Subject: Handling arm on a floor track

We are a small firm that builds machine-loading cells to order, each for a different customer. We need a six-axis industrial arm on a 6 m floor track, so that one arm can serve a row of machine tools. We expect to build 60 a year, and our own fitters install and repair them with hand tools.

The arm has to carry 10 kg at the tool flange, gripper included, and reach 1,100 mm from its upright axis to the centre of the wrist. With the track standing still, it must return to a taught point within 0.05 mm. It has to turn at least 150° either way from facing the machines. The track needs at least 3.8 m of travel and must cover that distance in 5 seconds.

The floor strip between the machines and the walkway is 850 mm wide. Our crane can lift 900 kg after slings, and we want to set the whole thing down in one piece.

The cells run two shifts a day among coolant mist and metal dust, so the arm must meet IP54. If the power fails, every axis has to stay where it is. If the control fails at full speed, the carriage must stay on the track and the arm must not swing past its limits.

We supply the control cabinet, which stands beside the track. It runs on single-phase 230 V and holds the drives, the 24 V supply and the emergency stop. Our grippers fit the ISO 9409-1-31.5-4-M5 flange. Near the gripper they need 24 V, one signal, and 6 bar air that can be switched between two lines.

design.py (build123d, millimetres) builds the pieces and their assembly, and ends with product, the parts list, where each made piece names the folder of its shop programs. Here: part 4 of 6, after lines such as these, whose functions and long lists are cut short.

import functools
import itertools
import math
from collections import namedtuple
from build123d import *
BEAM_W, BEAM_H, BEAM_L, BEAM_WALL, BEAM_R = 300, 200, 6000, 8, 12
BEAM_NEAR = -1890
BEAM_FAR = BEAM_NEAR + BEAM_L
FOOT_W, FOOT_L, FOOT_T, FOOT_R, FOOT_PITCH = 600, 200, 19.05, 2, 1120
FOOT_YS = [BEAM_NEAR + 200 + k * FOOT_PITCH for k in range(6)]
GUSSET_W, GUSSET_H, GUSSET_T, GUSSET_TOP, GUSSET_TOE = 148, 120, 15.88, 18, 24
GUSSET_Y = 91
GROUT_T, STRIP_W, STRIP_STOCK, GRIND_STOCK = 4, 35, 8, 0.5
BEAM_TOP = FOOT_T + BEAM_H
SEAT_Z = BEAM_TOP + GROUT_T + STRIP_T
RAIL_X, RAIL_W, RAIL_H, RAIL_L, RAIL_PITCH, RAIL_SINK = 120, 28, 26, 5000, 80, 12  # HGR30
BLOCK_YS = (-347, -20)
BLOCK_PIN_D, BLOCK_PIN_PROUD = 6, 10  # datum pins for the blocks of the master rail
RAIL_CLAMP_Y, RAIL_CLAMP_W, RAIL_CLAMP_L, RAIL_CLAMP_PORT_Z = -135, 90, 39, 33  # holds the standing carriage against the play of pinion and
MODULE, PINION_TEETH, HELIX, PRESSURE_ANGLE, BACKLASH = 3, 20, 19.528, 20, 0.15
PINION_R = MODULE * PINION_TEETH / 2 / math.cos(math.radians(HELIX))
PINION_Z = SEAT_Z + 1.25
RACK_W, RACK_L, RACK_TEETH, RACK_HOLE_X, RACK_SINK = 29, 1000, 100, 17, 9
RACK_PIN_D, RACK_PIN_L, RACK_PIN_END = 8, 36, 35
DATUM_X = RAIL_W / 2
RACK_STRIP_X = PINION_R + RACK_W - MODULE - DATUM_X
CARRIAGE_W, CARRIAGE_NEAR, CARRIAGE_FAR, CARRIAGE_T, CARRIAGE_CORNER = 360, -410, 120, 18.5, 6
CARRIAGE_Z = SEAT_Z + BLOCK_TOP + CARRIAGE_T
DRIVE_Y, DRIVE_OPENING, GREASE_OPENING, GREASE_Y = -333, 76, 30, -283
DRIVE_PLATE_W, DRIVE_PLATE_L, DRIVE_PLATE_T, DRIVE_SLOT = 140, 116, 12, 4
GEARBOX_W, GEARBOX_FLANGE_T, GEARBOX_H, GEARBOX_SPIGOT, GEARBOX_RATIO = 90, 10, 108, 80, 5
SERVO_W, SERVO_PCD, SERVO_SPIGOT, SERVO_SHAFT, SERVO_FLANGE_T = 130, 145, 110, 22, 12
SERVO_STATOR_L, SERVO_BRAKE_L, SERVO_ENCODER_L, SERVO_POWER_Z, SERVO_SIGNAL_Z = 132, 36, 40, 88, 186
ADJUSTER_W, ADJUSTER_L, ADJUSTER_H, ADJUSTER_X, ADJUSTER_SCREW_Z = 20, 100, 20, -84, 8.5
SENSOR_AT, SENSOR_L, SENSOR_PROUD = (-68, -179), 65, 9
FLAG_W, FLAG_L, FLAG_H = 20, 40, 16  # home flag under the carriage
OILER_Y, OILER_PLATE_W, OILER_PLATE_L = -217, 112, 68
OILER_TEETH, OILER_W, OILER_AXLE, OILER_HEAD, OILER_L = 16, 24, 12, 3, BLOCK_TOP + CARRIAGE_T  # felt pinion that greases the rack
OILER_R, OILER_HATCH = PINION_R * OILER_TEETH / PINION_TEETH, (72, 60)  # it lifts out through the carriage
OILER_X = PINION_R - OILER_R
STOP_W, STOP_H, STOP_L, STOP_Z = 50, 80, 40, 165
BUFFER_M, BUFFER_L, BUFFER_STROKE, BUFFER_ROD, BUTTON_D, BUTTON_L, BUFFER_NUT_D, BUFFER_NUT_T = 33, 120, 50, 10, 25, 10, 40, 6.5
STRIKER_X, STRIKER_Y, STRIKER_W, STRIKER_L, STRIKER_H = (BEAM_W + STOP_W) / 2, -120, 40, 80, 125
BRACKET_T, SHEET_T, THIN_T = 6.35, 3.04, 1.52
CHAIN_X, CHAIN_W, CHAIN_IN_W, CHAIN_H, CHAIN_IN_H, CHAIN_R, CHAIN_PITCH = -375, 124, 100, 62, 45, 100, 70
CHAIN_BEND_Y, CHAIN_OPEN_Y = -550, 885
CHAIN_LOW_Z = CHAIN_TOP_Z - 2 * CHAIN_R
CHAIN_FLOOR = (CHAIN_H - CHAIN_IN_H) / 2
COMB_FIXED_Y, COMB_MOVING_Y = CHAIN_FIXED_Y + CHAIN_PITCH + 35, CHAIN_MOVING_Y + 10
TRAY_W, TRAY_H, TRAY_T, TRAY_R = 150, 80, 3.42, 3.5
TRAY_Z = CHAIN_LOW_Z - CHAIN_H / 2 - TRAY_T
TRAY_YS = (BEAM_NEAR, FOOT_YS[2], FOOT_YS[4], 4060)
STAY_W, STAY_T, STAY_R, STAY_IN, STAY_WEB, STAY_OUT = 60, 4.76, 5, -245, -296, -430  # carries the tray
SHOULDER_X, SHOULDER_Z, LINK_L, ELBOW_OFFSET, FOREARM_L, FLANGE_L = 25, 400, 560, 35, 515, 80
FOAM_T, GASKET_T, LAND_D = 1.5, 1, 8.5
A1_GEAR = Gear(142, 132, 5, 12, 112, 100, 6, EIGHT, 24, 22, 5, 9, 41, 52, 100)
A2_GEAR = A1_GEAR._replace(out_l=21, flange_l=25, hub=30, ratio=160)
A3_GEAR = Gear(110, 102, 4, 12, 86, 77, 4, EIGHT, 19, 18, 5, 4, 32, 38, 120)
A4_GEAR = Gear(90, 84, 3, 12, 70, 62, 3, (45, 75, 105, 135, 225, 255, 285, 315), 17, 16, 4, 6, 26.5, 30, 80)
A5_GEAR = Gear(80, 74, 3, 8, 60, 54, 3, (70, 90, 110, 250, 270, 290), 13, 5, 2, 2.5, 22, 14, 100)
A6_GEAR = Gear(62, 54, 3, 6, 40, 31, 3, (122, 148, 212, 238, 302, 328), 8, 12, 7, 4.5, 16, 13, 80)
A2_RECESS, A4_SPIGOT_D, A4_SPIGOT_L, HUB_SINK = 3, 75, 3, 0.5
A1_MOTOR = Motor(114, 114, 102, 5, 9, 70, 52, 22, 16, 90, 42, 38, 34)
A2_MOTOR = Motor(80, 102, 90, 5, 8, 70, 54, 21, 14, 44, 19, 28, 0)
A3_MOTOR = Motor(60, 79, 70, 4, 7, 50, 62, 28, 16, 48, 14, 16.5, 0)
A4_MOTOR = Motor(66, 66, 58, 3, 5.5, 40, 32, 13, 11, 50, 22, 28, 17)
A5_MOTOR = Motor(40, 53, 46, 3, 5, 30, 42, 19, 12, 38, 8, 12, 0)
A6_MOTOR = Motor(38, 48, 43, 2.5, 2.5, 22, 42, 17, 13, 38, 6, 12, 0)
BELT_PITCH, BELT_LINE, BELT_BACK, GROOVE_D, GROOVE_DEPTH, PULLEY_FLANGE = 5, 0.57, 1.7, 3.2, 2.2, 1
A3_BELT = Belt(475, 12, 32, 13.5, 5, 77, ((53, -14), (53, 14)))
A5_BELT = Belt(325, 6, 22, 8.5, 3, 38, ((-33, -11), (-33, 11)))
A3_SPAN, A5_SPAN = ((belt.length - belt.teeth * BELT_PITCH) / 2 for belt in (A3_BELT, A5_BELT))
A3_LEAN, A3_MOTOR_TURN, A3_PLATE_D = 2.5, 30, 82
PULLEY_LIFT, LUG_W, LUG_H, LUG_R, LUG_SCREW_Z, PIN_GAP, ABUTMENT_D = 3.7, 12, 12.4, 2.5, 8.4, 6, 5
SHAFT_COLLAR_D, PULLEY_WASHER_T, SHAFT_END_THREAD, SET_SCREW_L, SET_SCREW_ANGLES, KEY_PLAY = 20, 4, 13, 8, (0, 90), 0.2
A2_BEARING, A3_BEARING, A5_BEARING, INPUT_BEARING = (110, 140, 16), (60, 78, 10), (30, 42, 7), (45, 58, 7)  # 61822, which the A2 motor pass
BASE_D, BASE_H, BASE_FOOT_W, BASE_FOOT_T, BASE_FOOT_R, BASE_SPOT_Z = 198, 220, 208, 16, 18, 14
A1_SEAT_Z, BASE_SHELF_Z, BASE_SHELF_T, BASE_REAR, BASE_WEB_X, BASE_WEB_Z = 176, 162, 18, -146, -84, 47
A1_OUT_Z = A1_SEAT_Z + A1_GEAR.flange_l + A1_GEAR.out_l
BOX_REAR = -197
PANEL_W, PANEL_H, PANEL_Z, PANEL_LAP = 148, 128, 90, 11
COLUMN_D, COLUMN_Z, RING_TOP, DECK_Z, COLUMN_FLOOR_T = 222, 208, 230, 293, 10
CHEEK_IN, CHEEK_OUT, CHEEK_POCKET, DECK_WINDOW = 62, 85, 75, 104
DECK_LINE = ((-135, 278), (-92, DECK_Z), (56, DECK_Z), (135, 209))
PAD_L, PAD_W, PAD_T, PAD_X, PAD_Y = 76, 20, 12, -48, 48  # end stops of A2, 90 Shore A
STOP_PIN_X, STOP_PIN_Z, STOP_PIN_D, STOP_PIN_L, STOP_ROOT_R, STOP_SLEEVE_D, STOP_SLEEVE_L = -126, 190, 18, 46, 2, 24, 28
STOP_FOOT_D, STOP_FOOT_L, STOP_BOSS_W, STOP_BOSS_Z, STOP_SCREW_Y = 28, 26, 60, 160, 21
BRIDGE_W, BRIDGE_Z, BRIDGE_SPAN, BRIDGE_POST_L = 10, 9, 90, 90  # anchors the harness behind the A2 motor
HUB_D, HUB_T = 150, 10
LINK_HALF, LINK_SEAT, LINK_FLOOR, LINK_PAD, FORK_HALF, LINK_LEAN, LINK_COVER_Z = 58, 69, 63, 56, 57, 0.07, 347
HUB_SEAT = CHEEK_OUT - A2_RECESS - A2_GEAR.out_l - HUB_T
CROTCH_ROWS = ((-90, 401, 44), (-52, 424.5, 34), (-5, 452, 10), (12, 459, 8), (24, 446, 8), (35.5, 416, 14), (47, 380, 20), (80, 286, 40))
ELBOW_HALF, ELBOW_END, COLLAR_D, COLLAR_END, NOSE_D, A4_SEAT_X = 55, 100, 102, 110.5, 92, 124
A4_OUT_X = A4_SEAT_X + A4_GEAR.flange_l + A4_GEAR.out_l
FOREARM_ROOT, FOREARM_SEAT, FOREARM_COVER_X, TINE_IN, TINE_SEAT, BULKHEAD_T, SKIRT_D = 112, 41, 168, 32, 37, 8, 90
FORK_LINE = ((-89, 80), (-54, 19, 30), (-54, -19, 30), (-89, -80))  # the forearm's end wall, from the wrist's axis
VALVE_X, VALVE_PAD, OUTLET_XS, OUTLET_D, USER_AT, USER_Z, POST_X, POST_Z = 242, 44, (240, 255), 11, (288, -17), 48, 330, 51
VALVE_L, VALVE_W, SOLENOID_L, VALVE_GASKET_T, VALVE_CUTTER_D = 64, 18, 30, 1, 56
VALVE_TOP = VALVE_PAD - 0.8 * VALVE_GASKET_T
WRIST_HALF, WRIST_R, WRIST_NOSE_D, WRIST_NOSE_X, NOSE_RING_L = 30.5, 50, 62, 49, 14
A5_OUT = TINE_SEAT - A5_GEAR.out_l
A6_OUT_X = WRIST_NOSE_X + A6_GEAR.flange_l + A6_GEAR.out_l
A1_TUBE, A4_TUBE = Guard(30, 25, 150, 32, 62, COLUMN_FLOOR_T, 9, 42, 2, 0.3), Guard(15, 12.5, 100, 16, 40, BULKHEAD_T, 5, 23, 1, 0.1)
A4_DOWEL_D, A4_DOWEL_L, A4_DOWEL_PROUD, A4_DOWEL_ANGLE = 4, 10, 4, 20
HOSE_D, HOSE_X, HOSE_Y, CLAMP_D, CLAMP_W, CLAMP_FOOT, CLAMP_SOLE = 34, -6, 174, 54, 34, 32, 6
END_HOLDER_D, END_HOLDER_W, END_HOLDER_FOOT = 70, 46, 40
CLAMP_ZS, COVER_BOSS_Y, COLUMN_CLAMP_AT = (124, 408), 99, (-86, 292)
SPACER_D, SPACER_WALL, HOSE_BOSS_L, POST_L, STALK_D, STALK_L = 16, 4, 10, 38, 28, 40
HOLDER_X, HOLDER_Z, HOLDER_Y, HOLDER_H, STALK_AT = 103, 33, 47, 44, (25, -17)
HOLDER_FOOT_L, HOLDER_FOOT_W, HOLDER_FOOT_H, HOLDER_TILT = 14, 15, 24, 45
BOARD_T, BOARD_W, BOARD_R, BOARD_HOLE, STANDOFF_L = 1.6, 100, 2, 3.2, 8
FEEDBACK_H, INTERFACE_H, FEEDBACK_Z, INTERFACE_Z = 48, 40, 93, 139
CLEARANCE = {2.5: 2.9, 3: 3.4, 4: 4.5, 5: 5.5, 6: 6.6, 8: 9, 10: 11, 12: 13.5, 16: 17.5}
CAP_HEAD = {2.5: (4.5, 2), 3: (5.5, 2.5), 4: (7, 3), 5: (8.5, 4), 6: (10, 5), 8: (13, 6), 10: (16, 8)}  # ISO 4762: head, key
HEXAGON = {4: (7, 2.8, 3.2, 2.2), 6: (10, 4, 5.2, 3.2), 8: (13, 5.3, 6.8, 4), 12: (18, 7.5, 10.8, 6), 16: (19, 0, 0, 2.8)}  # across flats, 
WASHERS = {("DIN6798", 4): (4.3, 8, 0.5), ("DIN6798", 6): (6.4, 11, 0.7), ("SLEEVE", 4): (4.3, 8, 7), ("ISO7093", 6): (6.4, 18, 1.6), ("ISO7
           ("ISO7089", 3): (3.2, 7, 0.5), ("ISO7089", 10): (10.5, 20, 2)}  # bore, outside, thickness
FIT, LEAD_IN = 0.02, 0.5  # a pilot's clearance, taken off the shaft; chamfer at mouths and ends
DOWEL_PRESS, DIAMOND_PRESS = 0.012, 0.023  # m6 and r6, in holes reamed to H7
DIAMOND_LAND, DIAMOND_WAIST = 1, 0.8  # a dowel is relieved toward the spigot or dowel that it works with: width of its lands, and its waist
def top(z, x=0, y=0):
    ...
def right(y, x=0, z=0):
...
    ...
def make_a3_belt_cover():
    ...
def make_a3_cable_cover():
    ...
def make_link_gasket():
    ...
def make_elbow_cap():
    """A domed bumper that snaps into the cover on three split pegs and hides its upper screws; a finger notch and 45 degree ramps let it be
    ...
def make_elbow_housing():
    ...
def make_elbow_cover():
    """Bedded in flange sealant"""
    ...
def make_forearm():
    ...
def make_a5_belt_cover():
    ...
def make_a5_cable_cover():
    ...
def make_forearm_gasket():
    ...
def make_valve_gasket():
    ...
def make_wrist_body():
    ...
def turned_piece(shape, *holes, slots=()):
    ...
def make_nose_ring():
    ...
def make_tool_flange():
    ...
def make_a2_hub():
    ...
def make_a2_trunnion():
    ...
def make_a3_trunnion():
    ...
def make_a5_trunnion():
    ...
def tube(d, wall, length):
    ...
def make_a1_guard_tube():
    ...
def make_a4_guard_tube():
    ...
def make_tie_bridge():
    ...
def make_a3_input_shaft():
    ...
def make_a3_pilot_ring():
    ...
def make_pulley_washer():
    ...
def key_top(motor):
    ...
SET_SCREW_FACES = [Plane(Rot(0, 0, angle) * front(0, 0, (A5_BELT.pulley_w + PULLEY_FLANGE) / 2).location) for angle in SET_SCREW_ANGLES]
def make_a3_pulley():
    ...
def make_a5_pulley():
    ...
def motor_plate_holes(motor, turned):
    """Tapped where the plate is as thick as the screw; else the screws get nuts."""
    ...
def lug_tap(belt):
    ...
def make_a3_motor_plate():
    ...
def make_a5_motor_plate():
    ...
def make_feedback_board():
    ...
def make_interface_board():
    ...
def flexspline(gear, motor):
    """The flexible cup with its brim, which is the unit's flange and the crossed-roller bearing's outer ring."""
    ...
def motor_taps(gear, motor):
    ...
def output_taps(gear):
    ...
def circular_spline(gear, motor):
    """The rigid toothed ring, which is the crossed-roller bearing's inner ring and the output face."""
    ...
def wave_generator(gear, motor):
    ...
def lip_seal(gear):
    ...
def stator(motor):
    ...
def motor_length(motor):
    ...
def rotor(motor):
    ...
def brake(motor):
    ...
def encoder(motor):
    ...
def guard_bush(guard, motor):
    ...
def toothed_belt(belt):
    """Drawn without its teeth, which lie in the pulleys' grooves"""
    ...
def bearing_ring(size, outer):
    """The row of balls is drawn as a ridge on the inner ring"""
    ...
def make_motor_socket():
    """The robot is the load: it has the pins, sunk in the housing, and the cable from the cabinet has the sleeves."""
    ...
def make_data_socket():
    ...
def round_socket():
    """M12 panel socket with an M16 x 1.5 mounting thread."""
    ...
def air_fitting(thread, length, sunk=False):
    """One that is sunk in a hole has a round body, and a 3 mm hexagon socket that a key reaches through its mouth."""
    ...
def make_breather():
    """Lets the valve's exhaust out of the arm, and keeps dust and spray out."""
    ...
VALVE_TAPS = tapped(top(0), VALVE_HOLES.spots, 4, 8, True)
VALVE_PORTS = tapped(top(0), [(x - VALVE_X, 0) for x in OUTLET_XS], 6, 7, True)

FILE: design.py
def make_valve_block():
    with BuildPart() as valve:
        Box(VALVE_L, VALVE_W, 20, align=INTO_FACE)
        block((0, SOLENOID_L), (-8, 8), (-34, -20))
        prism(front(SOLENOID_L, 0, -27), corners(6.2, 4.9), -4.7, 0, CUT)  # socket for a JST PH plug
        drill(VALVE_TAPS, VALVE_PORTS, VALVE_TIE_TAP, Holes(front(VALVE_L / 2, 0, -12), CENTRE, 3, 4))
    return valve.part


def make_tie_mount():
    """Saddle for a cable tie; the bundle runs along x."""
    with BuildPart() as mount:
        slab(top(0), rounded(TIE_L, TIE_W, 1), 0, TIE_H)
        block((-2.5, 2.5), (-TIE_W, TIE_W), (TIE_H - 2, TIE_H - 0.8), CUT)
        drill(Holes(top(TIE_H), CENTRE, CLEARANCE[3], TIE_H, sink=(6.2, TIE_H - TIE_FLOOR)))
    return mount.part


def conduit_holder(d, width, foot):
    """Hinged conduit holder: its foot stands on z = 0, the hose runs along x."""
    axis, high = front(0, 0, foot), foot + d / 2
    with BuildPart() as clamp:
        spun(axis, [(0, -width / 2), (HOSE_D / 2 + 6, -width / 2), (d / 2, -width / 4), (d / 2, width / 4), (HOSE_D / 2 + 6, width / 2), (0, width / 2)])
        slab(top(0), rounded(22, 32, 3), 0, 14)
        slab(axis, rounded(d + 10, 14, 4), -8, 8)
        rods(axis, HOSE_D, -width, width, CUT)
        drill(clear(top(high), CENTRE, 6, high, high - CLAMP_SOLE))
    return clamp.part


def make_hose_clamp():
    return conduit_holder(CLAMP_D, CLAMP_W, CLAMP_FOOT)


def make_hose_end_holder():
    return conduit_holder(END_HOLDER_D, END_HOLDER_W, END_HOLDER_FOOT)


LOWER_SPACER_L, UPPER_SPACER_L, ARM_SPACER_L = HOSE_Y - CLAMP_FOOT - LINK_HALF, HOSE_Y - CLAMP_FOOT - COVER_BOSS_Y, 51
HOSE_ARM_TAP = tapped(top(BRACKET_T), [COLUMN_CLAMP_AT], 6, BRACKET_T, True)
HOSE_ARM_OUTLINE = [(*HOSE_ARM_SPOTS[0], 11), (*HOSE_ARM_SPOTS[1], 11), (*COLUMN_CLAMP_AT, 17)]
HOLDER_FOOT = rounded(HOLDER_FOOT_L, HOLDER_FOOT_W, 2)
HOLDER_OUTLINE = (*HOLDER_FOOT[:3], (*STALK_AT, STALK_D / 2 + 1))
HOLDER_HOLES = (clear(top(HOLDER_H), CENTRE, 8, HOLDER_H), tapped(top(HOLDER_H), [STALK_AT], 6, 12))


def make_lower_spacer():
    return tube(SPACER_D, SPACER_WALL, LOWER_SPACER_L)


def make_upper_spacer():
    return tube(SPACER_D, SPACER_WALL, UPPER_SPACER_L)


def make_arm_spacer():
    return tube(SPACER_D, SPACER_WALL, ARM_SPACER_L)


def make_hose_post():
    return tube(SPACER_D, SPACER_WALL, POST_L)


def make_holder_stalk():
    return turned_piece(STALK)


STALK = Turned(((STALK_D, STALK_L),), ((6.6, STALK_L),))


def make_hose_arm():
    with BuildPart() as arm:
        slab(top(0), HOSE_ARM_OUTLINE, 0, BRACKET_T)
        drill(HOSE_ARM_TAP, clear(top(BRACKET_T), HOSE_ARM_SPOTS, 6, BRACKET_T))
    return arm.part


def make_post_plate():
    with BuildPart() as plate:
        slab(top(0), rounded(POST_PLATE_L, POST_PLATE_W, 4), 0, SHEET_T)
        drill(clear(top(SHEET_T), CENTRE, 6, SHEET_T), clear(top(SHEET_T), POST_PLATE_TAPS.spots, 4, SHEET_T))
    return plate.part


def make_holder_block():
    """Its foot is keyed in a slot in the elbow's side."""
    with BuildPart() as holder:
        slab(top(0), HOLDER_FOOT, 0, HOLDER_FOOT_H)
        slab(top(0), HOLDER_OUTLINE, HOLDER_FOOT_H, HOLDER_H)
        drill(*HOLDER_HOLES)
    return holder.part


# ---------------------------------------------------------------- Fasteners
@functools.cache
def fastener(standard, m, length=0):
    with BuildPart() as part:
        if standard in ("ISO4762", "ISO7380", "ISO4017", "ISO10642", "ISO4026", "TAPPING"):
            point = 0.38 * m if standard == "TAPPING" else 0.1 * m
            spun(Plane.XY, [(0, 0), (m / 2, 0), (m / 2, point - length), (m / 2 - point, -length), (0, -length)])
        if standard == "ISO4762":
            r = CAP_HEAD[m][0] / 2
            spun(Plane.XY, [(0, 0), (r, 0), (r, 0.9 * m), (r - 0.1 * m, m), (0, m)])
            hexagon(top(m), CAP_HEAD[m][1], -0.55 * m, 0, CUT)
        elif standard == "TAPPING":
            spun(Plane.XY, [(0, 0), (0.95 * m, 0), (0.95 * m, 0.48 * m), (0.62 * m, 0.83 * m), (0, 0.83 * m)])
            for w, h in ((m, m / 4), (m / 4, m)):
                prism(top(0.83 * m), corners(w, h), -0.45 * m, 0, CUT)
        elif standard == "ISO7380":
            spun(Plane.XY, [(0, 0), (0.95 * m, 0), (0.95 * m, 0.1 * m), (0.8 * m, 0.3 * m), (0.42 * m, 0.55 * m), (0, 0.55 * m)])
            hexagon(top(0.55 * m), 0.625 * m, -0.35 * m, 0, CUT)
        elif standard == "ISO10642":
            spun(Plane.XY, [(0, 0), (1.12 * m, 0), (m / 2, -0.62 * m), (0, -0.62 * m)])
            hexagon(top(0), 0.625 * m, -0.4 * m, 0, CUT)
        elif standard == "ISO4026":
            hexagon(top(0), m / 2, -0.7 * m, 0, CUT)
        elif standard == "ISO4017":
            hexagon(top(0), HEXAGON[m][0], 0, HEXAGON[m][1])
        elif standard in ("ISO4032", "ISO4035", "DIN46320"):
            high = HEXAGON[m][2 if standard == "ISO4032" else 3]
            hexagon(top(0), HEXAGON[m][0], 0, high)
            rods(top(0), m, 0, high, CUT)
        elif (standard, m) in WASHERS:
            hole, outside, thickness = WASHERS[standard, m]
            rods(top(0), outside, 0, thickness)
            rods(top(0), hole, 0, thickness, CUT)
        elif standard == "ISO2338":
            turn(Turned(((m, length),), ()))
        elif standard == "DIN7979":  # ground to m6, and threaded for a puller
            turn(Turned(((m + DOWEL_PRESS, length),), ()))
            drill(tapped(top(length), CENTRE, round(0.6 * m), m))
    return part.part


def diamond_pin(d, length, head, *holes):
    """A locating pin whose head, at z = 0, bears only along y. The shank is a press fit."""
    flank = [(DIAMOND_LAND / 2, d / 2), (DIAMOND_WAIST * d / 2, 0), (DIAMOND_LAND / 2, -d / 2), (d, -d / 2), (d, d / 2)]
    with BuildPart() as pin:
        turn(Turned(((d - FIT, length),), ()))
        rods(top(0), d + DIAMOND_PRESS, head, length - LEAD_IN)
        for side in (-1, 1):
            prism(top(0), [(side * u, v) for u, v in flank], 0, head, CUT)
        drill(*holes)
    return pin.part


def make_base_diamond_pin():
    return diamond_pin(ARM_PINS.d, ARM_PIN_L, ARM_PIN_PROUD)


def make_a3_diamond_pin():
    """Threaded for a puller."""
    return diamond_pin(A3_DOWELS.d, A3_DOWEL_L, A3_DOWEL_L - A3_DOWELS.depth, tapped(top(A3_DOWEL_L), CENTRE, 3, 4))


def make_a4_dowel():
    return diamond_pin(A4_DOWEL_D, A4_DOWEL_L, A4_DOWEL_PROUD)


def make_gauge_cartridge():
    """With its cap on and its sprung feeler drawn back; the probe pushes the feeler 5 mm out."""
    with BuildPart() as cartridge:
        hexagon(top(0), 8, 0, 3)
        spun(Plane.XY, [(0, -GAUGE_REACH), (0.8, -6), (2.5, -6), (2.5, 0), (3.5, 0), (3.5, 4.5), (3, 5), (0, 5)])
    return cartridge.part


def standoff(m, across, length):
    with BuildPart() as post:
        hexagon(top(0), across, 0, length)
        rods(top(0), m, -2 * m, 0)
        rods(top(length), m, -2 * m, 0, CUT)
    return post.part


# ---------------------------------------------------------------- Where things lie
def seats(frame, holes, grip=0):
    """The places of screws or pins that stand grip above a pattern of holes."""
    return [frame * holes.face.location * Pos(u, v, grip) for u, v in holes.spots]


def in_mesh(y, z, pitch_r):
    """The turn that sets a pinion's teeth into the rack's gaps."""
    return Rot(0, 0, math.degrees((BEAM_NEAR - y - (z - SEAT_Z) * math.tan(math.radians(HELIX))) % (RACK_L / RACK_TEETH) / pitch_r))


OVER, UPRIGHT = Rot(180, 0, 0), Rot(0, 0, -90)
ARM = Pos(0, 0, CARRIAGE_Z)
LINK = ARM * Pos(SHOULDER_X, 0, SHOULDER_Z)
ELBOW = LINK * Pos(0, 0, LINK_L)
FOREARM = ELBOW * Pos(0, 0, ELBOW_OFFSET)
WRIST = FOREARM * Pos(FOREARM_L, 0, 0)
DRIVE_PLATE = ARM * Pos(0, DRIVE_Y, 0)
GEARBOX = DRIVE_PLATE * Pos(0, 0, DRIVE_PLATE_T)
SERVO = GEARBOX * Pos(0, 0, GEARBOX_H)
PINION_TURN, OILER_TURN = in_mesh(DRIVE_Y, PINION_Z, PINION_R), in_mesh(OILER_Y, SEAT_Z + OILER_HEAD, OILER_R)
OILER_FOOT = Pos(OILER_X, OILER_Y, SEAT_Z)
ADJUSTER = ARM * Pos(ADJUSTER_X, DRIVE_Y, 0)
OILER_PLATE, SENSOR = ARM * Pos(0, OILER_Y, 0), ARM * Pos(*SENSOR_AT, 0)
BEAM = Pos(0, BEAM_NEAR, FOOT_T + BEAM_H / 2)
RAIL_CLAMP = Pos(-RAIL_X, RAIL_CLAMP_Y, SEAT_Z)
PANEL = ARM * back(BOX_REAR, 0, PANEL_Z).location
A1_UNIT = ARM * top(A1_OUT_Z).location
A2_UNIT = LINK * left(-HUB_SEAT - HUB_T).location
A3_UNIT = ELBOW * right(LINK_PAD).location
A3_INPUT = A3_UNIT * Rot(0, 0, -90 - A3_LEAN)
A3_SHAFT = A3_INPUT * Pos(0, 0, -HUB_SINK - INPUT_DEPTH)
A4_UNIT = FOREARM * front(A4_OUT_X).location
A5_UNIT = WRIST * left(-A5_OUT).location
A6_UNIT = WRIST * front(A6_OUT_X).location
A3_PLATE, A5_PLATE = LINK * A3_PLATE_FACE.location, FOREARM * A5_PLATE_FACE.location
A1_SERVO = ARM * top(A1_SEAT_Z).location
A2_SERVO = LINK * right(HUB_SEAT).location
A3_SERVO = LINK * A3_MOTOR_FACE.location
A4_SERVO = FOREARM * front(A4_SEAT_X).location
A5_SERVO = A5_PLATE
A6_SERVO = WRIST * front(WRIST_NOSE_X).location
MOTOR_SOCKET, DATA_SOCKET = PANEL * Pos(*MOTOR_SOCKET_AT, SHEET_T), PANEL * Pos(*DATA_SOCKET_AT, SHEET_T)
USER_SOCKET, VALVE = FOREARM * USER_TAP.face.location, FOREARM * Pos(VALVE_X, 0, VALVE_TOP)
NOSE = A6_SERVO * Pos(0, 0, A6_GEAR.flange_l)
A1_STOP = ARM * STOP_PIN_SEAT.face.location
EARTHS = dict(zip(("column", "link in", "link out", "elbow", "forearm in", "forearm out", "wrist"),
                  seats(ARM, COLUMN_EARTH_TAP) + seats(LINK, LINK_EARTH_TAPS) + seats(ELBOW, ELBOW_EARTH_TAP) + seats(FOREARM, FOREARM_EARTH_TAPS) + seats(WRIST, WRIST_EARTH_TAP)))
BRIDGE = A2_SERVO * Pos(0, 0, -BRIDGE_POST_L - SHEET_T)
HOLDER = ELBOW * HOLDER_TAP.face.location
STALK_FOOT = HOLDER * Pos(*STALK_AT, HOLDER_H)
HOSE_ARM_Y = CHEEK_OUT + ARM_SPACER_L + BRACKET_T
FEET = [Pos(0, y, 0) for y in FOOT_YS]
RAILS = [Pos(x, BEAM_FAR - RAIL_L, SEAT_Z) for x in (-RAIL_X, RAIL_X)]
RAIL_STRIPS = [Pos(x, BEAM_NEAR, BEAM_TOP + GROUT_T) for x in (-RAIL_X, RAIL_X)]
RACK_STRIP = Pos(RACK_STRIP_X, BEAM_NEAR, BEAM_TOP + GROUT_T)
STOPS = [left(STOP_YS[0], (BEAM_W + STOP_W) / 2, STOP_Z).location, right(-STOP_YS[1], (BEAM_W + STOP_W) / 2, STOP_Z).location]
BUFFERS = [stop * Pos(0, 0, (STOP_L - BUFFER_L) / 2) for stop in STOPS]
CLAMPS = [ARM * left(HOSE_ARM_Y, *COLUMN_CLAMP_AT).location, *(LINK * left(HOSE_Y - CLAMP_FOOT, HOSE_X, z).location * UPRIGHT for z in CLAMP_ZS), STALK_FOOT * Pos(0, 0, STALK_L) * Rot(0, 0, HOLDER_TILT)]
BEHIND_HOSE_BOSS = LINK * right(HOSE_BOSS_L - COVER_BOSS_Y, HOSE_X, CLAMP_ZS[1]).location
TIE_MOUNTS = [*seats(ARM, BASE_TIE_TAP), seats(ARM, COLUMN_TIE_TAP)[0] * UPRIGHT, seats(LINK, LINK_TIE_TAP)[0] * UPRIGHT, *seats(ELBOW, ELBOW_TIE_TAP, STANDOFF_L),
              *seats(FOREARM, FOREARM_TIE_TAP), *seats(VALVE, VALVE_TIE_TAP), seats(BRIDGE, SHOULDER_TIE_TAP)[0] * UPRIGHT]


def pulleys(plate, belt, span):
    return [plate * Pos(0, 0, PULLEY_LIFT), plate * Pos(span, 0, PULLEY_LIFT + belt.pulley_w + PULLEY_FLANGE) * Rot(0, 180, 0)]

PLACES = {
    "Foot plate": FEET,
    "Gusset": [foot * Rot(0, 0, turned) * right(-y - GUSSET_T / 2, BEAM_W / 2, FOOT_T).location for foot in FEET for turned in (0, 180) for y in (-GUSSET_Y, GUSSET_Y)],
    "Rail grout": RAIL_STRIPS,
    "Rail strip": RAIL_STRIPS,
    "Datum bar": [strip * Pos(DATUM_X, 0, 0) for strip in (*RAIL_STRIPS, RACK_STRIP)],
    "Rail": RAILS,
    "Rack": [Pos(PINION_R, BEAM_NEAR + k * RACK_L, SEAT_Z) for k in range(6)],
    "Stop block": STOPS,
    "Buffer": BUFFERS,
    "Buffer rod": BUFFERS,
    "Buffer nut": [stop * Pos(0, 0, z) for stop in STOPS for z in (STOP_L, -BUFFER_NUT_T)],
    "Tray stay": [foot * Pos(0, 0, FOOT_T) for foot in FEET],
    "Ball block": [Pos(x, y, SEAT_Z) for x in (-RAIL_X, RAIL_X) for y in BLOCK_YS],
    "Standoff": seats(ARM, BOARD_TAPS) + seats(ELBOW, ELBOW_TIE_TAP),
    "Service socket": seats(PANEL, SERVICE_TAPS),
    "Breather": seats(PANEL, AIR_TAPS)[:1],
    "Air inlet": seats(PANEL, AIR_TAPS)[1:],
    "Stop pad": [*(ARM * Pos(PAD_X, y, DECK_Z + THIN_T) for y in (-PAD_Y, PAD_Y)), ARM * facet(*DECK_LINE[2:], 0.53).location],
    "Buffer pad": [LINK * facet(*CROTCH_ROWS[1:3], 0.35).location, LINK * facet(*CROTCH_ROWS[4:6]).location, WRIST * facet(*FORK_LINE[:2], 0.62).location, WRIST * facet(*FORK_LINE[2:], 0.38).location],
    "Bridge post": [A2_SERVO * Pos(u, v) * OVER for u, v in BRIDGE_TAPS.spots],
    "Shoulder gasket": [ARM * right(y).location for y in (CHEEK_OUT, -CHEEK_OUT - FOAM_T)],
    "Link gasket": [LINK * right(y).location for y in (LINK_SEAT, -LINK_SEAT - FOAM_T)],
    "Forearm gasket": [FOREARM * right(y).location for y in (FOREARM_SEAT, -FOREARM_SEAT - FOAM_T)],
    "Elbow cap": [LINK * face.location for face in CAP_FACES],
    "A3 pulley": pulleys(A3_PLATE, A3_BELT, A3_SPAN),
    "Pulley washer": [A3_PLATE * Pos(x, 0, PULLEY_LIFT + A3_BELT.pulley_w + z) for x, z in ((0, 0), (A3_SPAN, PULLEY_FLANGE))],
    "A5 pulley": pulleys(A5_PLATE, A5_BELT, A5_SPAN),
    "Air outlet": [FOREARM * Pos(x, 0, VALVE_TOP) for x in OUTLET_XS],
    "Gauge cartridge": seats(ARM, A1_GAUGE_TAP) + seats(ARM, A2_GAUGE_TAP) + seats(LINK, A3_GAUGE_TAP) + seats(FOREARM, A4_GAUGE_TAP),
    "Hose clamp": CLAMPS[:3],
    "Hose end holder": CLAMPS[3:],
    "Tie mount": TIE_MOUNTS,
    "Tie comb": [Pos(CHAIN_X, COMB_FIXED_Y, TRAY_Z + TRAY_T), ARM * COMB_TAPS.face.location],
    "Arm spacer": seats(ARM, HOSE_ARM_TAPS),
}
COVER_LIFT, LUG_T = GASKET_T + COVER_GRIP, 0.8
BEHIND_PANEL, BONDS = Pos(0, 0, -SHEET_T) * OVER, seats(FEET[3], FOOT_EARTH_TAP) + seats(ARM, CARRIAGE_EARTH_TAP)
# Each fastener: standard, size, length, places. Cap screws are of class 12.9; all threads in metal but the earth screws' get medium threadlocker
FASTENERS = {
    "Rail screw": ("ISO4762", 8, 35, seats(BEAM, RAIL_TAPS, SEAT_Z - BEAM_TOP + RAIL_H - RAIL_SINK)),  # 15 kN, 5 MPa on the grout
    "Rack screw": ("ISO4762", 8, 40, seats(BEAM, RACK_TAPS, SEAT_Z - BEAM_TOP + RACK_W - RACK_SINK)),
    "Rack pin": ("DIN7979", RACK_PIN_D, RACK_PIN_L, seats(RACK_STRIP, RACK_PINS, RACK_W - RACK_PIN_L)),
    "Levelling screw": ("ISO4026", 12, 25, [place for foot in FEET for place in seats(foot, LEVEL_TAPS, 25 - FOOT_T)]),
    "Stay screw": ("ISO4762", 8, 20, [place for foot in FEET for place in seats(foot, STAY_FOOT_TAPS, STAY_T)]),
    "Tray screw": ("ISO10642", 4, 8, [place for stay in PLACES["Tray stay"] for place in seats(stay, STAY_TAPS, TRAY_T - 0.02)]),
    "Fixed end screw": ("ISO10642", 6, 20, [Pos(u, v, TRAY_Z + TRAY_T + CHAIN_FLOOR - 0.03) for u, v in CHAIN_FIXED_SPOTS]),
    "Fixed end nut": ("ISO4032", 6, 0, [Pos(u, v, TRAY_Z) * OVER for u, v in CHAIN_FIXED_SPOTS]),
    "Comb nut": ("ISO4032", 4, 0, [PLACES["Tie comb"][0] * Pos(u, v, -TRAY_T) * OVER for u, v in COMB_TAPS.spots]),
    "Moving end screw": ("ISO10642", 6, 16, seats(ARM, CHAIN_MOVING_TAPS, CHAIN_FLOOR - 0.03)),
    "Comb screw": ("ISO7380", 4, 16, [comb * Pos(u, v, CHAIN_FLOOR) for comb in PLACES["Tie comb"] for u, v in COMB_TAPS.spots]),
    "Block screw": ("ISO4762", 8, 20, seats(ARM, BLOCK_HOLES, -BLOCK_HOLES.sink[1])),
    "Block pin": ("ISO2338", BLOCK_PIN_D, 24, seats(ARM, BLOCK_PINS, -CARRIAGE_T - BLOCK_PIN_PROUD)),
    "Rail clamp screw": ("ISO4762", 6, 20, seats(ARM, RAIL_CLAMP_HOLES, -RAIL_CLAMP_HOLES.sink[1])),
    "Striker screw": ("ISO4762", 8, 25, seats(ARM, STRIKER_HOLES, -STRIKER_HOLES.sink[1])),
    "Stop screw": ("ISO4762", 8, 50, seats(BEAM, BEAM_STOP_TAPS, STOP_W - STOP_HOLES.sink[1])),
    "Flag screw": ("ISO4762", 5, 20, seats(BEAM, BEAM_FLAG_TAPS, FLAG_H - FLAG_HOLES.sink[1])),
    "Hub clamp screw": ("ISO4762", 5, 12, seats(GEARBOX, SUN_TAP, 5)),
    "Support screw": ("ISO4762", 5, 16, seats(ARM, SUPPORT_TAPS, BRACKET_T)),
    "Oiler plate screw": ("ISO7380", 4, 10, seats(ARM, OILER_PLATE_TAPS, SHEET_T)),
    "Switch nut": ("ISO4035", 12, 0, [SENSOR, SENSOR * Pos(0, 0, -CARRIAGE_T) * OVER]),
    "Pinion screw": ("ISO4762", 6, 16, [Pos(0, DRIVE_Y, PINION_Z - 3) * OVER]),
    "Gearbox screw": ("ISO4762", 6, 16, seats(DRIVE_PLATE, GEARBOX_HOLES, -GEARBOX_HOLES.sink[1])),
    "Drive washer": ("ISO7089", 8, 0, seats(ARM, DRIVE_TAPS, DRIVE_PLATE_T)),
    "Drive screw": ("ISO4762", 8, 30, seats(ARM, DRIVE_TAPS, DRIVE_PLATE_T + WASHERS["ISO7089", 8][2])),
    "Servo screw": ("ISO4762", 8, 25, seats(GEARBOX, SERVO_TAPS, SERVO_FLANGE_T)),
    "Adjuster screw": ("ISO4762", 6, 25, seats(ADJUSTER, ADJUSTER_HOLES, -ADJUSTER_HOLES.sink[1])),
    "Mesh screw": ("ISO4017", 8, 35, [DRIVE_PLATE * back(-DRIVE_PLATE_W / 2 - 35, 0, ADJUSTER_SCREW_Z).location]),
    "Mesh locknut": ("ISO4032", 8, 0, seats(ADJUSTER, ADJUSTER_THREAD)),
    "Base pin": ("ISO2338", ARM_PINS.d, ARM_PIN_L, seats(ARM, ARM_PINS, ARM_PIN_PROUD - ARM_PIN_L)[:1]),
    "Base washer": ("ISO7089", 10, 0, seats(ARM, ARM_TAPS, BASE_SPOT_Z)),  # 300 HV
    "Base bolt": ("ISO4762", 10, 30, seats(ARM, ARM_TAPS, BASE_SPOT_Z + WASHERS["ISO7089", 10][2])),  # tightened to 45 N m: 25 kN, 115 MPa on the casting
    "Board screw": ("ISO7380", 3, 6, seats(ARM, BOARD_TAPS, STANDOFF_L + BOARD_T)),
    "Box screw": ("ISO4762", 4, 12, seats(ARM, BOX_TAPS, GASKET_T + 4)),
    "Panel screw": ("TAPPING", 2.9, 9.5, [PANEL * Pos(u, v, SHEET_T) for u, v in PANEL_SPOTS]),
    "Socket screw": ("ISO4762", 3, 8, [place * Pos(0, 0, 4 if k < 4 else 3) for k, place in enumerate(seats(PANEL, PANEL_TAPS))]),
    "Service nut": ("DIN46320", 16, 0, [place * BEHIND_PANEL for place in PLACES["Service socket"]]),
    "Bulkhead nut": ("ISO4035", 6, 0, [place * BEHIND_PANEL for place in seats(PANEL, AIR_TAPS)]),
    "Earth nut": ("ISO4032", 4, 0, [place * BEHIND_PANEL * Pos(0, 0, LUG_T) for place in seats(PANEL, EARTH_TAP)]),
    "Bonding lock washer": ("DIN6798", 6, 0, [place * Pos(0, 0, LUG_T) for place in BONDS]),
    "Bonding screw": ("ISO4762", 6, 12, [place * Pos(0, 0, LUG_T + WASHERS["DIN6798", 6][2]) for place in BONDS]),
    "Earth lock washer": ("DIN6798", 4, 0, [place * Pos(0, 0, LUG_T) for place in (*seats(PANEL, EARTH_TAP), *EARTHS.values())]),
    "Earth screw": ("ISO4762", 4, 10, seats(PANEL, EARTH_TAP, LUG_T + WASHERS["DIN6798", 4][2])),
    "Link earth screw": ("ISO4762", 4, 8, [place * Pos(0, 0, LUG_T + WASHERS["DIN6798", 4][2]) for place in EARTHS.values()]),
    "Stop pin washer": ("ISO7093", 6, 0, seats(ARM, STOP_PIN_TAP)),
    "Stop pin screw": ("ISO4762", 6, 12, seats(ARM, STOP_PIN_TAP, WASHERS["ISO7093", 6][2])),
    "A1 motor screw": ("ISO4762", 5, 16, seats(A1_UNIT, motor_taps(A1_GEAR, A1_MOTOR), A1_MOTOR.flange)),
    "A1 gear screw": ("ISO4762", 5, 35, seats(ARM, A1_TAPS, A1_GEAR.flange_l)),
    "A1 output screw": ("ISO4762", 6, 20, seats(A1_UNIT, output_taps(A1_GEAR), COLUMN_FLOOR_T)),
    "Lid screw": ("ISO7380", 4, 8, seats(ARM, LID_TAPS, THIN_T)),
    "A2 motor screw": ("ISO4762", 5, 16, [A2_SERVO * OVER * Pos(u, v, A2_MOTOR.flange) for u, v in motor_ring(A2_MOTOR)]),
    "Hub screw": ("ISO4762", 5, 16, seats(A2_SERVO, HUB_HOLES[0], -HUB_HOLES[0].sink[1])),
    "A2 gear screw": ("ISO4762", 5, 35, seats(ARM, A2_TAPS, A2_GEAR.flange_l)),
    "A2 output screw": ("ISO4762", 6, 20, seats(A2_UNIT, output_taps(A2_GEAR), HUB_T)),
    "Bridge screw": ("ISO7380", 4, 8, [post * Pos(0, 0, BRIDGE_POST_L + SHEET_T) for post in PLACES["Bridge post"]]),
    "A2 trunnion screw": ("ISO4762", 4, 12, seats(ARM, A2_TRUNNION_TAPS, TRUNNION_T)),
    "Right shoulder screw": ("ISO7380", 4, 10, seats(ARM, SHOULDER_TAPS[0], COVER_LIFT)),
    "Left shoulder screw": ("ISO7380", 4, 10, seats(ARM, SHOULDER_TAPS[1], COVER_LIFT)),
    "A3 gear screw": ("ISO4762", 4, 25, seats(ELBOW, A3_TAPS, A3_GEAR.flange_l)),
    "A3 output screw": ("ISO4762", 4, 14, seats(LINK, A3_OUT_HOLES)),
    "A3 dowel": ("DIN7979", A3_DOWELS.d, A3_DOWEL_L, seats(LINK, A3_DOWELS, -A3_DOWEL_L)[:1]),
    "A3 input screw": ("ISO4762", 3, 14, seats(A3_INPUT, INPUT_TAPS, INPUT_FLANGE_T)),
    "A3 trunnion screw": ("ISO7380", 4, 12, seats(LINK, A3_TRUNNION_TAPS, TRUNNION_T)),
    "A3 motor screw": ("ISO4762", 4, 14, [A3_SERVO * OVER * Pos(u, v, A3_MOTOR.flange) for u, v in motor_ring(A3_MOTOR)]),
    "A3 motor nut": ("ISO4032", 4, 0, seats(A3_PLATE, motor_plate_holes(A3_MOTOR, A3_MOTOR_TURN))),
    "A3 pulley screw": ("ISO4762", A3_BELT.screw, 16, [place * Pos(0, 0, PULLEY_WASHER_T) for place in PLACES["Pulley washer"]]),  # 4 kN
    "A3 clamp sleeve": ("SLEEVE", 4, 0, seats(LINK, A3_PLATE_TAPS, SHEET_T)),
    "A3 clamp screw": ("ISO4762", 4, 16, seats(LINK, A3_PLATE_TAPS, SHEET_T + WASHERS["SLEEVE", 4][2])),
    "A3 abutment pin": ("ISO2338", ABUTMENT_D, 18, seats(LINK, A3_PIN, -A3_PIN.depth)),
    "A3 tension screw": ("ISO4017", 4, 20, [A3_PLATE * back(A3_BELT.lug + SHEET_T + PIN_GAP - 20, 0, LUG_SCREW_Z).location]),
    "A3 locknut": ("ISO4032", 4, 0, seats(A3_PLATE, lug_tap(A3_BELT))),
    "A3 belt cover screw": ("ISO7380", 4, 8, seats(LINK, LINK_COVER_TAPS[0], COVER_LIFT)),
    "A3 cable cover screw": ("ISO7380", 4, 8, seats(LINK, LINK_COVER_TAPS[1], COVER_LIFT)),
    "Elbow cover screw": ("ISO7380", 3, 8, [place for taps in BED_TAPS for place in seats(ELBOW, taps, COVER_GRIP)]),
    "A4 motor screw": ("ISO4762", 3, 10, seats(A4_UNIT, motor_taps(A4_GEAR, A4_MOTOR), A4_MOTOR.flange)),
    "A4 gear screw": ("ISO4762", 3, 25, seats(ELBOW, A4_TAPS, A4_GEAR.flange_l)),
    "A4 output washer": ("ISO7089", 3, 0, seats(A4_UNIT, output_taps(A4_GEAR), BULKHEAD_T)),  # 300 HV
    "A4 output screw": ("ISO4762", 3, 14, seats(A4_UNIT, output_taps(A4_GEAR), BULKHEAD_T + WASHERS["ISO7089", 3][2])),  # 3.8 kN, 130 MPa on the casting: friction passes 140 N m
    "Access plug": ("ISO4026", 8, 8, [FOREARM * flat.location for flat in ACCESS_FLATS]),
    "A5 gear screw": ("ISO4762", 3, 10, seats(FOREARM, TINE_TAPS[0], A5_GEAR.flange_l)),
    "A5 output screw": ("ISO4762", 3, 30, seats(WRIST, WRIST_HOLES, -WRIST_HOLES.sink[1])),
    "A5 trunnion screw": ("ISO7380", 3, 8, seats(FOREARM, TINE_TAPS[1], TRUNNION_T)),
    "A5 motor screw": ("ISO4762", 3, 8, [A5_SERVO * OVER * Pos(u, v, A5_MOTOR.flange) for u, v in motor_ring(A5_MOTOR)]),
    "A5 set screw": ("ISO4026", A5_BELT.screw, SET_SCREW_L, [place * face.offset(tip + SET_SCREW_L).location for place in PLACES["A5 pulley"]
                                                             for face, tip in zip(SET_SCREW_FACES, (key_top(A5_MOTOR), (A5_MOTOR.shaft - FIT) / 2))]),
    "A5 clamp screw": ("ISO4762", 4, 12, seats(FOREARM, A5_PLATE_TAPS, SHEET_T)),
    "A5 abutment pin": ("ISO2338", ABUTMENT_D, 16, seats(FOREARM, A5_PIN, -A5_PIN.depth)),
    "A5 tension screw": ("ISO4017", 4, 16, [A5_PLATE * back(A5_BELT.lug + SHEET_T + PIN_GAP - 16, 0, LUG_SCREW_Z).location]),
    "A5 locknut": ("ISO4032", 4, 0, seats(A5_PLATE, lug_tap(A5_BELT))),
    "A5 belt cover screw": ("ISO7380", 4, 10, seats(FOREARM, FOREARM_COVER_TAPS[0], COVER_LIFT)),
    "A5 cable cover screw": ("ISO7380", 4, 10, seats(FOREARM, FOREARM_COVER_TAPS[1], COVER_LIFT)),
    "Valve screw": ("ISO4762", 4, 14, seats(FOREARM, VALVE_HOLES, -VALVE_HOLES.sink[1])),
    "A6 motor screw": ("ISO4762", 2.5, 6, seats(A6_UNIT, motor_taps(A6_GEAR, A6_MOTOR), A6_MOTOR.flange)),
    "A6 gear screw": ("ISO4762", 3, 25, seats(NOSE, NOSE_RING_HOLES, -NOSE_RING_HOLES.sink[1])),
    "Flange screw": ("ISO4762", 3, 12, seats(A6_UNIT, FLANGE_HOLES, -FLANGE_HOLES.sink[1])),
    "Tie screw": ("ISO7380", 3, 8, [mount * Pos(0, 0, TIE_FLOOR) for mount in TIE_MOUNTS[:-1]]),
    "Bridge tie screw": ("ISO7380", 3, 6, [TIE_MOUNTS[-1] * Pos(0, 0, TIE_FLOOR)]),
    "Hose arm screw": ("ISO4762", 6, 65, seats(ARM, HOSE_ARM_TAPS, ARM_SPACER_L + BRACKET_T)),
    "Column clamp screw": ("ISO4762", 6, 12, [CLAMPS[0] * Pos(0, 0, CLAMP_SOLE)]),
    "Lower clamp screw": ("ISO4762", 6, 100, [CLAMPS[1] * Pos(0, 0, CLAMP_SOLE)]),
    "Upper clamp screw": ("ISO4762", 6, 65, [CLAMPS[2] * Pos(0, 0, CLAMP_SOLE)]),
    "Upper clamp washer": ("ISO7093", 6, 0, [BEHIND_HOSE_BOSS]),
    "Upper clamp nut": ("ISO4035", 6, 0, [BEHIND_HOSE_BOSS * Pos(0, 0, WASHERS["ISO7093", 6][2])]),
    "Stalk screw": ("ISO4762", 6, 55, [CLAMPS[3] * Pos(0, 0, CLAMP_SOLE)]),
    "Holder screw": ("ISO4762", 8, 55, seats(HOLDER, HOLDER_HOLES[0])),
    "Post screw": ("ISO4762", 6, 50, seats(FOREARM, POST_TAP, SHEET_T + POST_L)),
    "Post plate screw": ("ISO7380", 4, 10, seats(FOREARM, POST_PLATE_TAPS, SHEET_T)),
}


def placed(name, piece):
    return [place * piece for place in PLACES[name]]


def fasteners(name):
    *size, places = FASTENERS[name]
    return [place * fastener(*size) for place in places]


if __name__ == "__main__":
    assembly = Compound(children=[
        BEAM * make_beam(),  # Beam-1
        *placed("Foot plate", make_foot_plate()),  # Foot plate
        *placed("Gusset", make_gusset()),  # Gusset
        *placed("Rail strip", make_rail_strip()),  # Rail strip
        RACK_STRIP * make_rack_strip(),  # Rack strip-1
        *placed("Datum bar", make_datum_bar()),  # Datum bar
        *placed("Rail grout", grout(RAIL_HOLES)),  # Rail grout
        RACK_STRIP * grout(RACK_HOLES),  # Rack grout-1
        *placed("Stop block", make_stop_block()),  # Stop block
        *placed("Buffer", make_buffer()),  # Buffer
        *placed("Buffer rod", make_buffer_rod()),  # Buffer rod
        *placed("Buffer nut", make_buffer_nut()),  # Buffer nut
        Pos(*SENSOR_AT, BEAM_TOP) * make_home_flag(),  # Home flag-1
        *placed("Rail", make_rail()),  # Rail
        *placed("Rack", make_rack()),  # Rack
        *placed("Tray stay", make_tray_stay()),  # Tray stay
        Pos(CHAIN_X, TRAY_YS[0], TRAY_Z) * make_near_tray(),  # Near tray-1
        Pos(CHAIN_X, TRAY_YS[1], TRAY_Z) * make_middle_tray(),  # Middle tray-1
        Pos(CHAIN_X, TRAY_YS[2], TRAY_Z) * make_far_tray(),  # Far tray-1
        Pos(CHAIN_X, CHAIN_BEND_Y, CHAIN_LOW_Z + CHAIN_R) * make_energy_chain(),  # Energy chain-1
        *placed("Ball block", make_ball_block()),  # Ball block
        RAIL_CLAMP * make_rail_clamp(),  # Rail clamp-1
        ARM * make_carriage_plate(),  # Carriage plate-1
        ARM * make_chain_support(),  # Chain support-1
        ARM * Pos(STRIKER_X, STRIKER_Y, -CARRIAGE_T) * make_striker(),  # Striker-1
        OILER_FOOT * make_oiler_axle(),  # Oiler axle-1
        OILER_FOOT * Pos(0, 0, OILER_HEAD) * OILER_TURN * make_oiler_wheel(),  # Oiler wheel-1
        OILER_FOOT * Pos(0, 0, OILER_L + SHEET_T) * make_oiler_screw(),  # Oiler screw-1

        OILER_PLATE * make_oiler_plate(),  # Oiler plate-1
        SENSOR * Pos(0, 0, SENSOR_PROUD) * make_home_switch(),  # Home switch-1
        DRIVE_PLATE * make_gearbox_plate(),  # Gearbox plate-1
        ADJUSTER * make_adjusting_block(),  # Adjusting block-1
        GEARBOX * make_gearbox_housing(),  # Gearbox housing-1
        GEARBOX * PINION_TURN * make_gearbox_carrier(),  # Gearbox carrier-1
        GEARBOX * make_gearbox_sun(),  # Gearbox sun-1
        GEARBOX * PINION_TURN * Pos(KEY_X, 0, KEY_Z) * make_key(),  # Key-1
        Pos(0, DRIVE_Y, PINION_Z) * PINION_TURN * make_pinion(),  # Pinion-1
        Pos(0, DRIVE_Y, PINION_Z - 3) * make_end_washer(),  # End washer-1
        SERVO * make_track_motor(),  # Track motor-1
        SERVO * make_track_rotor(),  # Track rotor-1
        SERVO * Pos(0, 0, SERVO_STATOR_L) * make_track_brake(),  # Track brake-1
        SERVO * Pos(0, 0, SERVO_STATOR_L + SERVO_BRAKE_L) * make_track_encoder(),  # Track encoder-1
        ARM * make_base(),  # Base-1
        A1_STOP * Pos(0, 0, -STOP_FOOT_L) * make_stop_pin(),  # Stop pin-1
        A1_STOP * Pos(0, 0, STOP_PIN_L - STOP_SLEEVE_L - 1) * make_stop_sleeve(),  # Stop sleeve-1
        ARM * back(BASE_REAR).location * make_box_gasket(),  # Box gasket-1
        ARM * make_connector_box(),  # Connector box-1
        PANEL * make_connector_plate(),  # Connector plate-1
        MOTOR_SOCKET * make_motor_socket(),  # Motor socket-1
        DATA_SOCKET * make_data_socket(),  # Data socket-1
        *placed("Service socket", round_socket()),  # Service socket
        *placed("Air inlet", air_fitting(12, 15)),  # Air inlet
        *placed("Breather", make_breather()),  # Breather
        *placed("Standoff", standoff(3, 5.5, STANDOFF_L)),  # Standoff
        ARM * back(BASE_WEB_X - STANDOFF_L, 0, FEEDBACK_Z).location * make_feedback_board(),  # Feedback board-1
        ARM * back(BASE_WEB_X - STANDOFF_L, 0, INTERFACE_Z).location * make_interface_board(),  # Interface board-1
        ARM * make_column(),  # Column-1
        A1_UNIT * Pos(0, 0, COLUMN_FLOOR_T) * OVER * make_a1_guard_tube(),  # A1 guard tube-1
        A1_SERVO * Pos(0, 0, -motor_length(A1_MOTOR) - A1_TUBE.bush_flange_t) * guard_bush(A1_TUBE, A1_MOTOR),  # A1 guard bush-1
        ARM * Pos(0, 0, DECK_Z) * make_deck_lid(),  # Deck lid-1
        *placed("Stop pad", make_stop_pad()),  # Stop pad
        *placed("Buffer pad", make_buffer_pad()),  # Buffer pad
        *placed("Shoulder gasket", make_shoulder_gasket()),  # Shoulder gasket
        ARM * make_right_shoulder_cover(),  # Right shoulder cover-1
        ARM * make_left_shoulder_cover(),  # Left shoulder cover-1
        A2_SERVO * make_a2_hub(),  # A2 hub-1
        *placed("Bridge post", standoff(4, HEXAGON[4][0], BRIDGE_POST_L)),  # Bridge post
        BRIDGE * make_tie_bridge(),  # Tie bridge-1
        LINK * right(-CHEEK_POCKET - TRUNNION_T).location * make_a2_trunnion(),  # A2 trunnion-1
        LINK * right(-LINK_HALF).location * bearing_ring(A2_BEARING, True),  # A2 bearing outer ring-1
        LINK * right(-LINK_HALF).location * bearing_ring(A2_BEARING, False),  # A2 bearing inner ring-1
        LINK * make_link_arm(),  # Link arm-1
        *placed("Link gasket", make_link_gasket()),  # Link gasket
        LINK * make_a3_belt_cover(),  # A3 belt cover-1
        LINK * make_a3_cable_cover(),  # A3 cable cover-1
        *placed("Elbow cap", make_elbow_cap()),  # Elbow cap
        A3_PLATE * make_a3_motor_plate(),  # A3 motor plate-1
        A3_SHAFT * make_a3_input_shaft(),  # A3 input shaft-1
        A3_SHAFT * Pos(*INPUT_KEY_AT) * make_key(INPUT_KEY_W, INPUT_KEY_L),  # A3 key-1
        A3_UNIT * Pos(0, 0, -A3_PILOT_L) * make_a3_pilot_ring(),  # A3 pilot ring-1
        A3_UNIT * bearing_ring(INPUT_BEARING, True),  # A3 input bearing outer ring-1
        A3_UNIT * bearing_ring(INPUT_BEARING, False),  # A3 input bearing inner ring-1
        *placed("A3 pulley", make_a3_pulley()),  # A3 pulley
        *placed("Pulley washer", make_pulley_washer()),  # Pulley washer
        A3_PLATE * Pos(0, 0, PULLEY_LIFT + (A3_BELT.pulley_w + PULLEY_FLANGE) / 2) * toothed_belt(A3_BELT),  # A3 belt-1
        ELBOW * right(-LINK_SEAT - TRUNNION_T).location * make_a3_trunnion(),  # A3 trunnion-1
        ELBOW * right(-ELBOW_HALF).location * bearing_ring(A3_BEARING, True),  # A3 bearing outer ring-1
        ELBOW * right(-ELBOW_HALF).location * bearing_ring(A3_BEARING, False),  # A3 bearing inner ring-1
        ELBOW * make_elbow_housing(),  # Elbow housing-1
        ELBOW * make_elbow_cover(),  # Elbow cover-1
        FOREARM * make_forearm(),  # Forearm-1
        A4_UNIT * Pos(0, 0, BULKHEAD_T) * OVER * make_a4_guard_tube(),  # A4 guard tube-1
        A4_SERVO * Pos(0, 0, -motor_length(A4_MOTOR) - A4_TUBE.bush_flange_t) * guard_bush(A4_TUBE, A4_MOTOR),  # A4 guard bush-1
        *placed("Forearm gasket", make_forearm_gasket()),  # Forearm gasket
        FOREARM * make_a5_belt_cover(),  # A5 belt cover-1
        FOREARM * make_a5_cable_cover(),  # A5 cable cover-1
        A5_PLATE * make_a5_motor_plate(),  # A5 motor plate-1
        *placed("A5 pulley", make_a5_pulley()),  # A5 pulley
        A5_PLATE * Pos(0, 0, PULLEY_LIFT + (A5_BELT.pulley_w + PULLEY_FLANGE) / 2) * toothed_belt(A5_BELT),  # A5 belt-1
        WRIST * right(-FOREARM_SEAT).location * make_a5_trunnion(),  # A5 trunnion-1
        WRIST * right(-WRIST_HALF).location * bearing_ring(A5_BEARING, True),  # A5 bearing outer ring-1
        WRIST * right(-WRIST_HALF).location * bearing_ring(A5_BEARING, False),  # A5 bearing inner ring-1
        VALVE * make_valve_block(),  # Valve block-1
        VALVE * make_valve_gasket(),  # Valve gasket-1
        *placed("Air outlet", air_fitting(5, 19, sunk=True)),  # Air outlet
        USER_SOCKET * round_socket(),  # User socket-1
        WRIST * make_wrist_body(),  # Wrist body-1
        NOSE * make_nose_ring(),  # Nose ring-1
        A6_UNIT * make_tool_flange(),  # Tool flange-1
        A1_UNIT * flexspline(A1_GEAR, A1_MOTOR),  # A1 flexspline-1
        A1_UNIT * circular_spline(A1_GEAR, A1_MOTOR),  # A1 circular spline-1
        A1_UNIT * wave_generator(A1_GEAR, A1_MOTOR),  # A1 wave generator-1
        A1_UNIT * lip_seal(A1_GEAR),  # A1 lip seal-1
        A1_SERVO * stator(A1_MOTOR),  # A1 stator-1
        A1_SERVO * rotor(A1_MOTOR),  # A1 rotor-1
        A1_SERVO * brake(A1_MOTOR),  # A1 brake-1
        A1_SERVO * encoder(A1_MOTOR),  # A1 encoder-1
        A2_UNIT * flexspline(A2_GEAR, A2_MOTOR),  # A2 flexspline-1
        A2_UNIT * circular_spline(A2_GEAR, A2_MOTOR),  # A2 circular spline-1
        A2_UNIT * wave_generator(A2_GEAR, A2_MOTOR),  # A2 wave generator-1
        A2_UNIT * lip_seal(A2_GEAR),  # A2 lip seal-1
        A2_SERVO * stator(A2_MOTOR),  # A2 stator-1
        A2_SERVO * rotor(A2_MOTOR),  # A2 rotor-1
        A2_SERVO * brake(A2_MOTOR),  # A2 brake-1
        A2_SERVO * encoder(A2_MOTOR),  # A2 encoder-1
        A3_UNIT * flexspline(A3_GEAR, A3_MOTOR),  # A3 flexspline-1
        A3_UNIT * circular_spline(A3_GEAR, A3_MOTOR),  # A3 circular spline-1
        A3_INPUT * wave_generator(A3_GEAR, A3_MOTOR),  # A3 wave generator-1
        A3_UNIT * lip_seal(A3_GEAR),  # A3 lip seal-1
        A3_SERVO * stator(A3_MOTOR),  # A3 stator-1
        A3_PLATE * rotor(A3_MOTOR),  # A3 rotor-1
        A3_SERVO * brake(A3_MOTOR),  # A3 brake-1
        A3_SERVO * encoder(A3_MOTOR),  # A3 encoder-1
        A4_UNIT * flexspline(A4_GEAR, A4_MOTOR),  # A4 flexspline-1
        A4_UNIT * circular_spline(A4_GEAR, A4_MOTOR),  # A4 circular spline-1
        A4_UNIT * wave_generator(A4_GEAR, A4_MOTOR),  # A4 wave generator-1
        A4_UNIT * lip_seal(A4_GEAR),  # A4 lip seal-1
        A4_SERVO * stator(A4_MOTOR),  # A4 stator-1
        A4_SERVO * rotor(A4_MOTOR),  # A4 rotor-1
        A4_SERVO * brake(A4_MOTOR),  # A4 brake-1
        A4_SERVO * encoder(A4_MOTOR),  # A4 encoder-1
        A5_UNIT * flexspline(A5_GEAR, A5_MOTOR),  # A5 flexspline-1
        A5_UNIT * circular_spline(A5_GEAR, A5_MOTOR),  # A5 circular spline-1
        A5_UNIT * Rot(0, 0, 180) * wave_generator(A5_GEAR, A5_MOTOR),  # A5 wave generator-1
        A5_UNIT * lip_seal(A5_GEAR),  # A5 lip seal-1
        A5_SERVO * stator(A5_MOTOR),  # A5 stator-1
        A5_SERVO * rotor(A5_MOTOR),  # A5 rotor-1
        A5_SERVO * brake(A5_MOTOR),  # A5 brake-1
        A5_SERVO * encoder(A5_MOTOR),  # A5 encoder-1
        A6_UNIT * flexspline(A6_GEAR, A6_MOTOR),  # A6 flexspline-1
        A6_UNIT * circular_spline(A6_GEAR, A6_MOTOR),  # A6 circular spline-1
